We rent wafer handling robots to laboratories and pilot lines, where crews change often. The blade fingers that slide under the wafers get knocked, washed and swapped at every return, so we need a new passive finger, supplied in sets of three.

1. Volume: 200 sets a year. Any finger must fit any position.
2. Three fingers pointing inward at 120 degrees carry wafers of 300 mm. Two side by side, 110 mm between centres, carry wafers of 150 mm. Each finger must stop the wafer from sliding back towards its carrier.
3. Each finger is rated for 5 N at the tip. One newton there may lower the tip by 0.06 mm at most, or taught heights are lost.
4. Each carrier pad faces down. It has two M4 threads, 7 mm deep and 10 mm apart along the finger, and a straight shoulder 5 mm to one side of their line. M4 x 8 socket screws (ISO 4762) stay with the robot and need 5 mm of thread engaged. The wafer's underside must lie 4 mm below the pad, within 0.05 mm.
5. Our stands leave 3.5 mm free under a wafer. The leading edge may be 1 mm thick at most. No screw head may stand out below.
6. A finger may be 100 mm long, and a set may weigh 60 g.
7. No metal may touch process wafers. Fingers must be non-magnetic, withstand solvent washing, leave wafer backs unscratched and have no skin that can flake.
8. Price aim: 300 dollars a set, tooling included.
9. The maker is a powder-metal shop. Its press and furnace take only steel and bronze powders; any other firing is bought outside. Before paying for that, it wants trial fingers from its own machines, to prove fit and handling only.

---

**What the tip has to carry**

A 300 mm silicon wafer, 0.775 mm thick, weighs about 1.3 N. Shared by three fingers, that is a little over 0.4 N each. The rated 5 N is therefore a margin for knocks and clumsy teaching, and stiffness will probably size the blade before strength does.

A single wide paddle would be stiffer, but it can't serve both carriers. Separate fingers can. I make all three identical and symmetrical about their long centre line, so either side is meant to fit against the pad's shoulder and there is no left or right to mix up.

Each finger is one solid piece. A blade clamped or glued into a separate block would save some grinding, but it adds a joint that traps washing fluid and a stack of tolerances in the 4 mm height. With crews swapping fingers at every return, I want nothing that can work loose except the two screws.

**Which material survives the knocks**

No metal may touch a process wafer, and no skin may flake, so coated steel is out. A stiff plastic such as PEEK has a modulus near 4 GPa. On the blade worked out below it would sink about 2 mm per newton.

That leaves solid technical ceramic. Alumina is lighter, stiffer and cheaper, but its toughness is roughly half that of zirconia, and these fingers will be knocked against stands. I choose 3Y-TZP zirconia fired to 6.05 g/cm³, with a modulus of about 200 GPa. It is white all through and needs no coat.

The maker can't fire it, so process fingers are fired at a works with a kiln. The trial fingers from the maker's own press and furnace are sintered stainless steel, 316L powder, which is non-magnetic and doesn't rust. They are grey, conduct and are softer, and must never touch process wafers.

**Where the wafer's centre falls**

The two-finger carrier sets the reach. A step at the root of the blade stops the wafer's edge. With fingers 10 mm wide and 110 mm between centres, the inner edges lie 50 mm from the middle. A 150 mm wafer touches there, and its centre is √(75² − 50²) = 56 mm beyond the step. The flat must reach past that point or the wafer tips forward.

I end the flat 61.5 mm from the step and add an 8 mm bevel that thins the tip to 0.6 mm, so it can enter under a wafer that lies low. From step to tip that makes 69.5 mm.

On the three-finger carrier, with the steps just outside a 300 mm circle, the flats end about 89 mm from the centre and hold the wafer well inside its edge.

The pad's shoulder is 5 mm from the screw line, so a symmetrical finger is 10 mm wide. I look at flaring the blade to 20 mm for more support. That adds 61.5 × 10 × 2.5 mm³, or about 9 g a finger, and takes the set past 60 g. The blade stays as wide as the block.

For thickness, I treat the blade as a cantilever 69.5 mm long:

- At 2 mm it sinks 0.084 mm per newton, which fails.
- At 2.5 mm, I = 10 × 2.5³ / 12 = 13.0 mm⁴, and it sinks 69.5³ / (3 × 200,000 × 13.0) = 0.043 mm.
- At 3 mm it is stiffer still, but leaves only 0.5 mm in the 3.5 mm gap under the wafer.

I take 2.5 mm, which leaves 1 mm to share above and below. The root and the block give a little too, so I estimate 0.047 mm for the whole finger.

At 5 N the root sees 5 × 69.5 / (10 × 2.5² / 6) = 33 MPa. The wafer pushes the tip down, so the step's inner corner is on the tension side, and a sharp corner there is where a ceramic blade would crack. A 0.5 mm radius keeps the peak under about 60 MPa, against a strength of about 850 MPa. A larger radius would lower it further, but a wafer pushed against the step would ride higher up it.

**Two screws in a 6.5 mm block**

The wafer plane lies 4 mm below the pad, and the blade is 2.5 mm thick, so the block is 6.5 mm thick on one flat back. An M4 x 8 screw through all of that would have 1.5 mm of thread left, with its head hanging below. I sink the heads into counterbores 4.5 mm deep from the back. Each 4 mm head then lies 0.5 mm inside, the wall under it is 2 mm, and 6 mm of screw enters the pad.

The holes are 4.5 mm, the medium clearance of ISO 273. The counterbores are 7.5 mm for a 7 mm head, so head and shank have the same 0.5 mm of play. That leaves 1.25 mm of wall at each side and towards the step. An 8 mm counterbore would leave only 1 mm.

With the pad above, a load at the tip pries the block about its rear end. If the front screw alone resists, it takes 5 × 90 / 15.5 = 29 N. Tightened to 0.3 N·m, a screw clamps with about 0.3 / (0.2 × 0.004) = 375 N. I set 0.3 to 0.5 N·m, because more gains nothing and loads the thin wall under the head. The section through the front hole is the block's weakest, and it sees about 18 MPa (5 N × 74.5 mm × 3.9 mm / 81 mm⁴).

**Powder first, diamond last**

Grinding the finger from a dense fired bar means removing 69.5 × 10 × 4 = 2,780 mm³ above the blade with diamond. That is more than the finger's own volume of about 2,500 mm³, and at 100 dollars a finger I don't want to pay for that. An injection mould doesn't pay at 600 fingers a year either, since the working faces need grinding anyway.

So the blank is pressed with its step already in it, drilled while soft, fired, and ground to size. Pressing through the thickness suits this shape: a flat back, two levels and one outline. The 2 mm clips on the four corners come from the die outline at no extra cost, and they remove the points that would chip first. Most edges and all hole rims are broken by 0.2 mm. The blade's face is then lapped to Ra 0.1.

Zirconia shrinks by about a fifth in firing, so its press tool must be about 1.25 times the finished size. The trial fingers need a tool of their own. That is the price of trying the shape in-house first.

**Fitting and swapping**

The carrier and screws belong to the robot, so I lay out the set as three loose fingers on a table, one flat on its long edge and two leaning on it. The load ratings apply to a finger bolted to its pad. There are no cables, hoses or moving parts.

To fit one, check the root, rims and tip for chips, wipe the seat, and hold one side against the shoulder. Start both screws by hand and tighten them in turn. The shoulder matters: without it, 0.5 mm of play over a 10 mm pitch could swing the tip about 4 mm sideways. Then check that the tips are level, and teach with a dummy wafer.

**Against the list**

- Volume and interchange: one symmetrical shape, 600 a year, serves both, but interchange isn't met at the worst tolerances. The holes may lie 0.1 mm off from the datum side, and the width may be 0.2 mm over. With the other side on the shoulder that makes 0.3 mm, against 0.25 mm of play to one side. The width must be held closer than ±0.15 mm, and the counterbores to no less than 7.5 mm, before release.
- Wafers: met by geometry. The 150 mm wafer's centre lies 56 mm out, on a flat that ends at 61.5 mm, and the 300 mm wafer rests on three.
- 5 N at the tip: met by calculation, with under 60 MPa at the root.
- Tip sag: an estimated 0.047 mm per newton against 0.06, to be tested. Steel trial fingers miss it: at about 140 GPa the blade alone sinks 0.061 mm.
- Pad fit: met at nominal sizes, with 6 mm of thread engaged. The 4 mm height is toleranced to 0.025 mm, to be measured on first pieces.
- Clearance: met, with a 2.5 mm blade in a 3.5 mm gap, a 0.6 mm tip against 1 mm, and sunk heads.
- Length and mass: met, at 90 mm against 100 and 45 g a set against 60.
- No metal, non-magnetic, no skin: met in zirconia only. Scratching, washing and knocks are to be tested.
- Price: not costed. The pressed step, the single shape and the lack of a coat serve it; the second press tool works against it. Both tools, the outside firing, grinding and lapping must be quoted and summed against 300 dollars a set before that firing is ordered.
- Trial fingers: provided for in sintered stainless steel.

Some limits remain. The 6.5 mm block won't pass between wafers in a cassette with a 4.76 mm pitch, though the blade will. Two fingers at 110 mm centres can't hold a 300 mm wafer, whose centre would lie beyond the tips. Nothing but friction stops a wafer from sliding forward off two fingers, so the robot must move gently, below an acceleration still to be worked out from measured friction, and pick up a 150 mm wafer with its edge within 5 mm of the steps. Fore and aft, the screw play has to be set by gauge, which isn't in the model yet and must be drawn.

design.py (build123d, millimetres) builds the pieces and their assembly, and ends with product, the parts list, where each made piece names the folder of its shop programs. Its other words: bodies: what moves as one, the first standing still; joints: a tree, each at 0 in the pose drawn; loose: taken away before the rest moves; order: each copy with the way it comes from, and how far; show: about six seconds of the product at work; part_of: the larger machine; yearly: how many are made in a year; spec: the ratings, loads, sizes and flows of such a product; tools: tool points with their payload; tolerances: datums, sizes and fits that matter, by piece.

FILE: design.py

from math import asin, cos, degrees, radians, sin, tan

from build123d import *


# The finger is solid zirconia, pressed from powder, drilled green, fired to full density, diamond ground and lapped, with no coat
CERAMIC = "zirconia 3Y-TZP"
FIRED_DENSITY = 6.05  # g/cm3, with no open pores
MATERIAL = "sintered stainless steel"
FINISH = "polished white ceramic"

# Finger: x from the rear end to the tip, y across, z up from the back
# It is solid, and its back is one flat face
LENGTH = 90
WIDTH = 10
BLOCK_LENGTH = 20.5
BLOCK_THICKNESS = 6.5
BLADE_THICKNESS = 2.5
BEVEL_LENGTH = 8
TIP_THICKNESS = 0.6
CORNER_CLIP = 2  # all four corners, at 45 degrees
ROOT_RADIUS = 0.5  # takes the notch out of the step, where the bending stress peaks
EDGE_BREAK = 0.2
HALF_WIDTH = WIDTH / 2

# Fixing holes on the centre line: ISO 273 medium clearance for M4. The block's top is the seat, and the ISO 4762 heads,
# 7 across and 4 high, lie in counterbores in the back
HOLE_DIAMETER = 4.5
COUNTERBORE_DIAMETER = 7.5  # the head has the same play as the shank, which keeps the most wall beside it
COUNTERBORE_DEPTH = 4.5  # leaves the holes their short wall of 2
REAR_HOLE = 5.5
HOLE_PITCH = 10
HOLES = [(REAR_HOLE, 0), (REAR_HOLE + HOLE_PITCH, 0)]

LOWER_AT = (50.4, -25.8)
LOWER_HEADING = 129.5
REAR_HEADING = 4.2
REAR_CROSSING = 60.7  # along the lower finger
REAR_SPAN = 73.3  # along the rear finger, from its end to the crossing
FRONT_HEADING = 17.3
FRONT_CROSSING = 36.5
FRONT_SPAN = 76.6
LIFT = 30  # how far a finger is picked up
UP = [0, 0, 1]

# Three fingers at 120 degrees, pointing inward, carry wafers to 300 across. Two side by side, 110 between centres, carry
# wafers to 150 across: the step stops the wafer's edge, and its centre must lie short of the bevel
# The working limit of one finger on its carrier, an estimate: under 60 MPa at the root, where zirconia breaks at 850
TIP_LOAD = 5
GRAVITY = 9.81


def make_finger():
    with BuildPart() as finger:
        # Side view: block, blade and tip bevel on one flat back
        with BuildSketch(Plane.XZ) as side:
            Polygon(
                (0, 0),
                (LENGTH, 0),
                (LENGTH, TIP_THICKNESS),
                (LENGTH - BEVEL_LENGTH, BLADE_THICKNESS),
                (BLOCK_LENGTH, BLADE_THICKNESS),
                (BLOCK_LENGTH, BLOCK_THICKNESS),
                (0, BLOCK_THICKNESS),
                align=None,
            )
            root = side.vertices().sort_by_distance((BLOCK_LENGTH, BLADE_THICKNESS))[0]
            fillet(root, ROOT_RADIUS)
        extrude(amount=WIDTH / 2, both=True)

        # Clipped corners at both ends
        uprights = finger.edges().filter_by(Axis.Z).group_by(Axis.X)
        chamfer(uprights[0] + uprights[-1], CORNER_CLIP)

        # Fixing holes, counterbored from the back
        with Locations(-Plane.XY), Locations(*HOLES):
            CounterBoreHole(HOLE_DIAMETER / 2, COUNTERBORE_DIAMETER / 2, COUNTERBORE_DEPTH)

        # Broken edges: round back and block, at all hole rims, along the blade and up the step, and round the tip
        back, blade, *head_seats, block_top = finger.faces().filter_by(Plane.XY).sort_by(Axis.Z)
        inner_rims = [seat.inner_wires()[0].edge() for seat in head_seats]
        bevel = finger.faces().sort_by_distance((LENGTH - BEVEL_LENGTH / 2, 0, BLADE_THICKNESS))[0]
        tip_edges = bevel.edges().sort_by(Axis.X)[1:]
        chamfer(back.edges() + block_top.edges() + blade.edges().filter_by(Axis.X) + tip_edges + inner_rims, EDGE_BREAK)
    return finger.part


lower_place = Pos(*LOWER_AT, HALF_WIDTH) * Rot(Z=LOWER_HEADING) * Rot(X=-90)


def crossing(along):
    """A point on the edge of the lower finger that the other two rest on."""
    return Pos((lower_place * Pos(along, -HALF_WIDTH, BLADE_THICKNESS - EDGE_BREAK)).position)


rear_rise = degrees(asin(WIDTH / (REAR_SPAN - CORNER_CLIP)))
rear_place = crossing(REAR_CROSSING) * Rot(Z=REAR_HEADING) * Rot(Y=-rear_rise) * Rot(X=90) * Pos(-REAR_SPAN, HALF_WIDTH, -EDGE_BREAK)

square_heading = LOWER_HEADING - 90
front_skew = square_heading - FRONT_HEADING
heel_offset = HALF_WIDTH - CORNER_CLIP - EDGE_BREAK * tan(radians(45 / 2))
front_run = (FRONT_SPAN - EDGE_BREAK) * cos(radians(front_skew)) + heel_offset * sin(radians(front_skew))
front_rise = degrees(asin(WIDTH / front_run))
front_place = crossing(FRONT_CROSSING) * Rot(Z=square_heading) * Rot(Y=-front_rise) * Rot(Z=-front_skew) * Pos(-FRONT_SPAN, 0, 0)

if __name__ == "__main__":
    finger = make_finger()
    assembly = Compound(
        children=[
            lower_place * finger,  # Finger-1
            rear_place * finger,  # Finger-2
            front_place * finger,  # Finger-3
        ]
    )

product = {
    "name": "Ceramic wafer handling finger, three copies",
    "yearly": 200,
    "part_of": "wafer handling robot",
    "pieces": {"Finger": {"folder": "finger", "material": MATERIAL, "finish": FINISH}},
    "bodies": {"lower finger": ["Finger-1"], "rear finger": ["Finger-2"], "front finger": ["Finger-3"]},
    "joints": [
        {"name": "pick up rear", "type": "slide", "on": "lower finger", "moves": "rear finger", "at": crossing(REAR_CROSSING).position, "axis": UP, "range": [0, LIFT], "loose": True},
        {"name": "pick up front", "type": "slide", "on": "lower finger", "moves": "front finger", "at": crossing(FRONT_CROSSING).position, "axis": UP, "range": [0, LIFT], "loose": True},
    ],
    # Tool points and load hold in use, with each block bolted to the host's carrier by two M4 screws;
    # here they stand on the loose fingers
    "tools": [
        {"on": f"Finger-{k}", "at": (place * Pos(LENGTH - BEVEL_LENGTH, 0, BLADE_THICKNESS)).position, "payload_kg": round(TIP_LOAD / GRAVITY, 1)}
        for k, place in enumerate((lower_place, rear_place, front_place), 1)
    ],
    "order": [
        {"put": ["Finger-1"]},
        {"put": ["Finger-2"], "from": UP, "travel": LIFT},
        {"put": ["Finger-3"], "from": UP, "travel": LIFT},
    ],
    "show": [
        {"move": {"pick up front": LIFT}, "seconds": 1.5},
        {"move": {"pick up rear": LIFT}, "seconds": 1.5},
        {"move": {"pick up rear": 0}, "seconds": 1.5},
        {"move": {"pick up front": 0}, "seconds": 1.5},
    ],
    # The seat is the first datum, a long side the second and the rear end the third
    "tolerances": {
        "Finger": {
            "general": "ISO 2768-mK",
            "datums": [[REAR_HOLE + HOLE_PITCH / 2, 0, BLOCK_THICKNESS], [LENGTH / 2, -HALF_WIDTH, BLADE_THICKNESS / 2], [0, 0, BLOCK_THICKNESS / 2]],
            "features": [
                {"at": [LENGTH / 2, 0, BLADE_THICKNESS], "place": 0.025, "ra": 0.1},
                *[{"at": [x, y, (COUNTERBORE_DEPTH + BLOCK_THICKNESS) / 2], "size": "H12", "position": 0.2} for x, y in HOLES],
            ],
        }
    },
    "spec": {
        "required_material": f"{CERAMIC}, fired to {FIRED_DENSITY} g/cm3",
        "grams": 45,  # an estimate for three fingers in zirconia at 6.05 g/cm3
        "loads": [{"on": "Finger-1", "newtons": TIP_LOAD, "way": -Plane(lower_place).z_dir, "at": (lower_place * Pos(LENGTH, 0, TIP_THICKNESS / 2)).position}],
    },
}
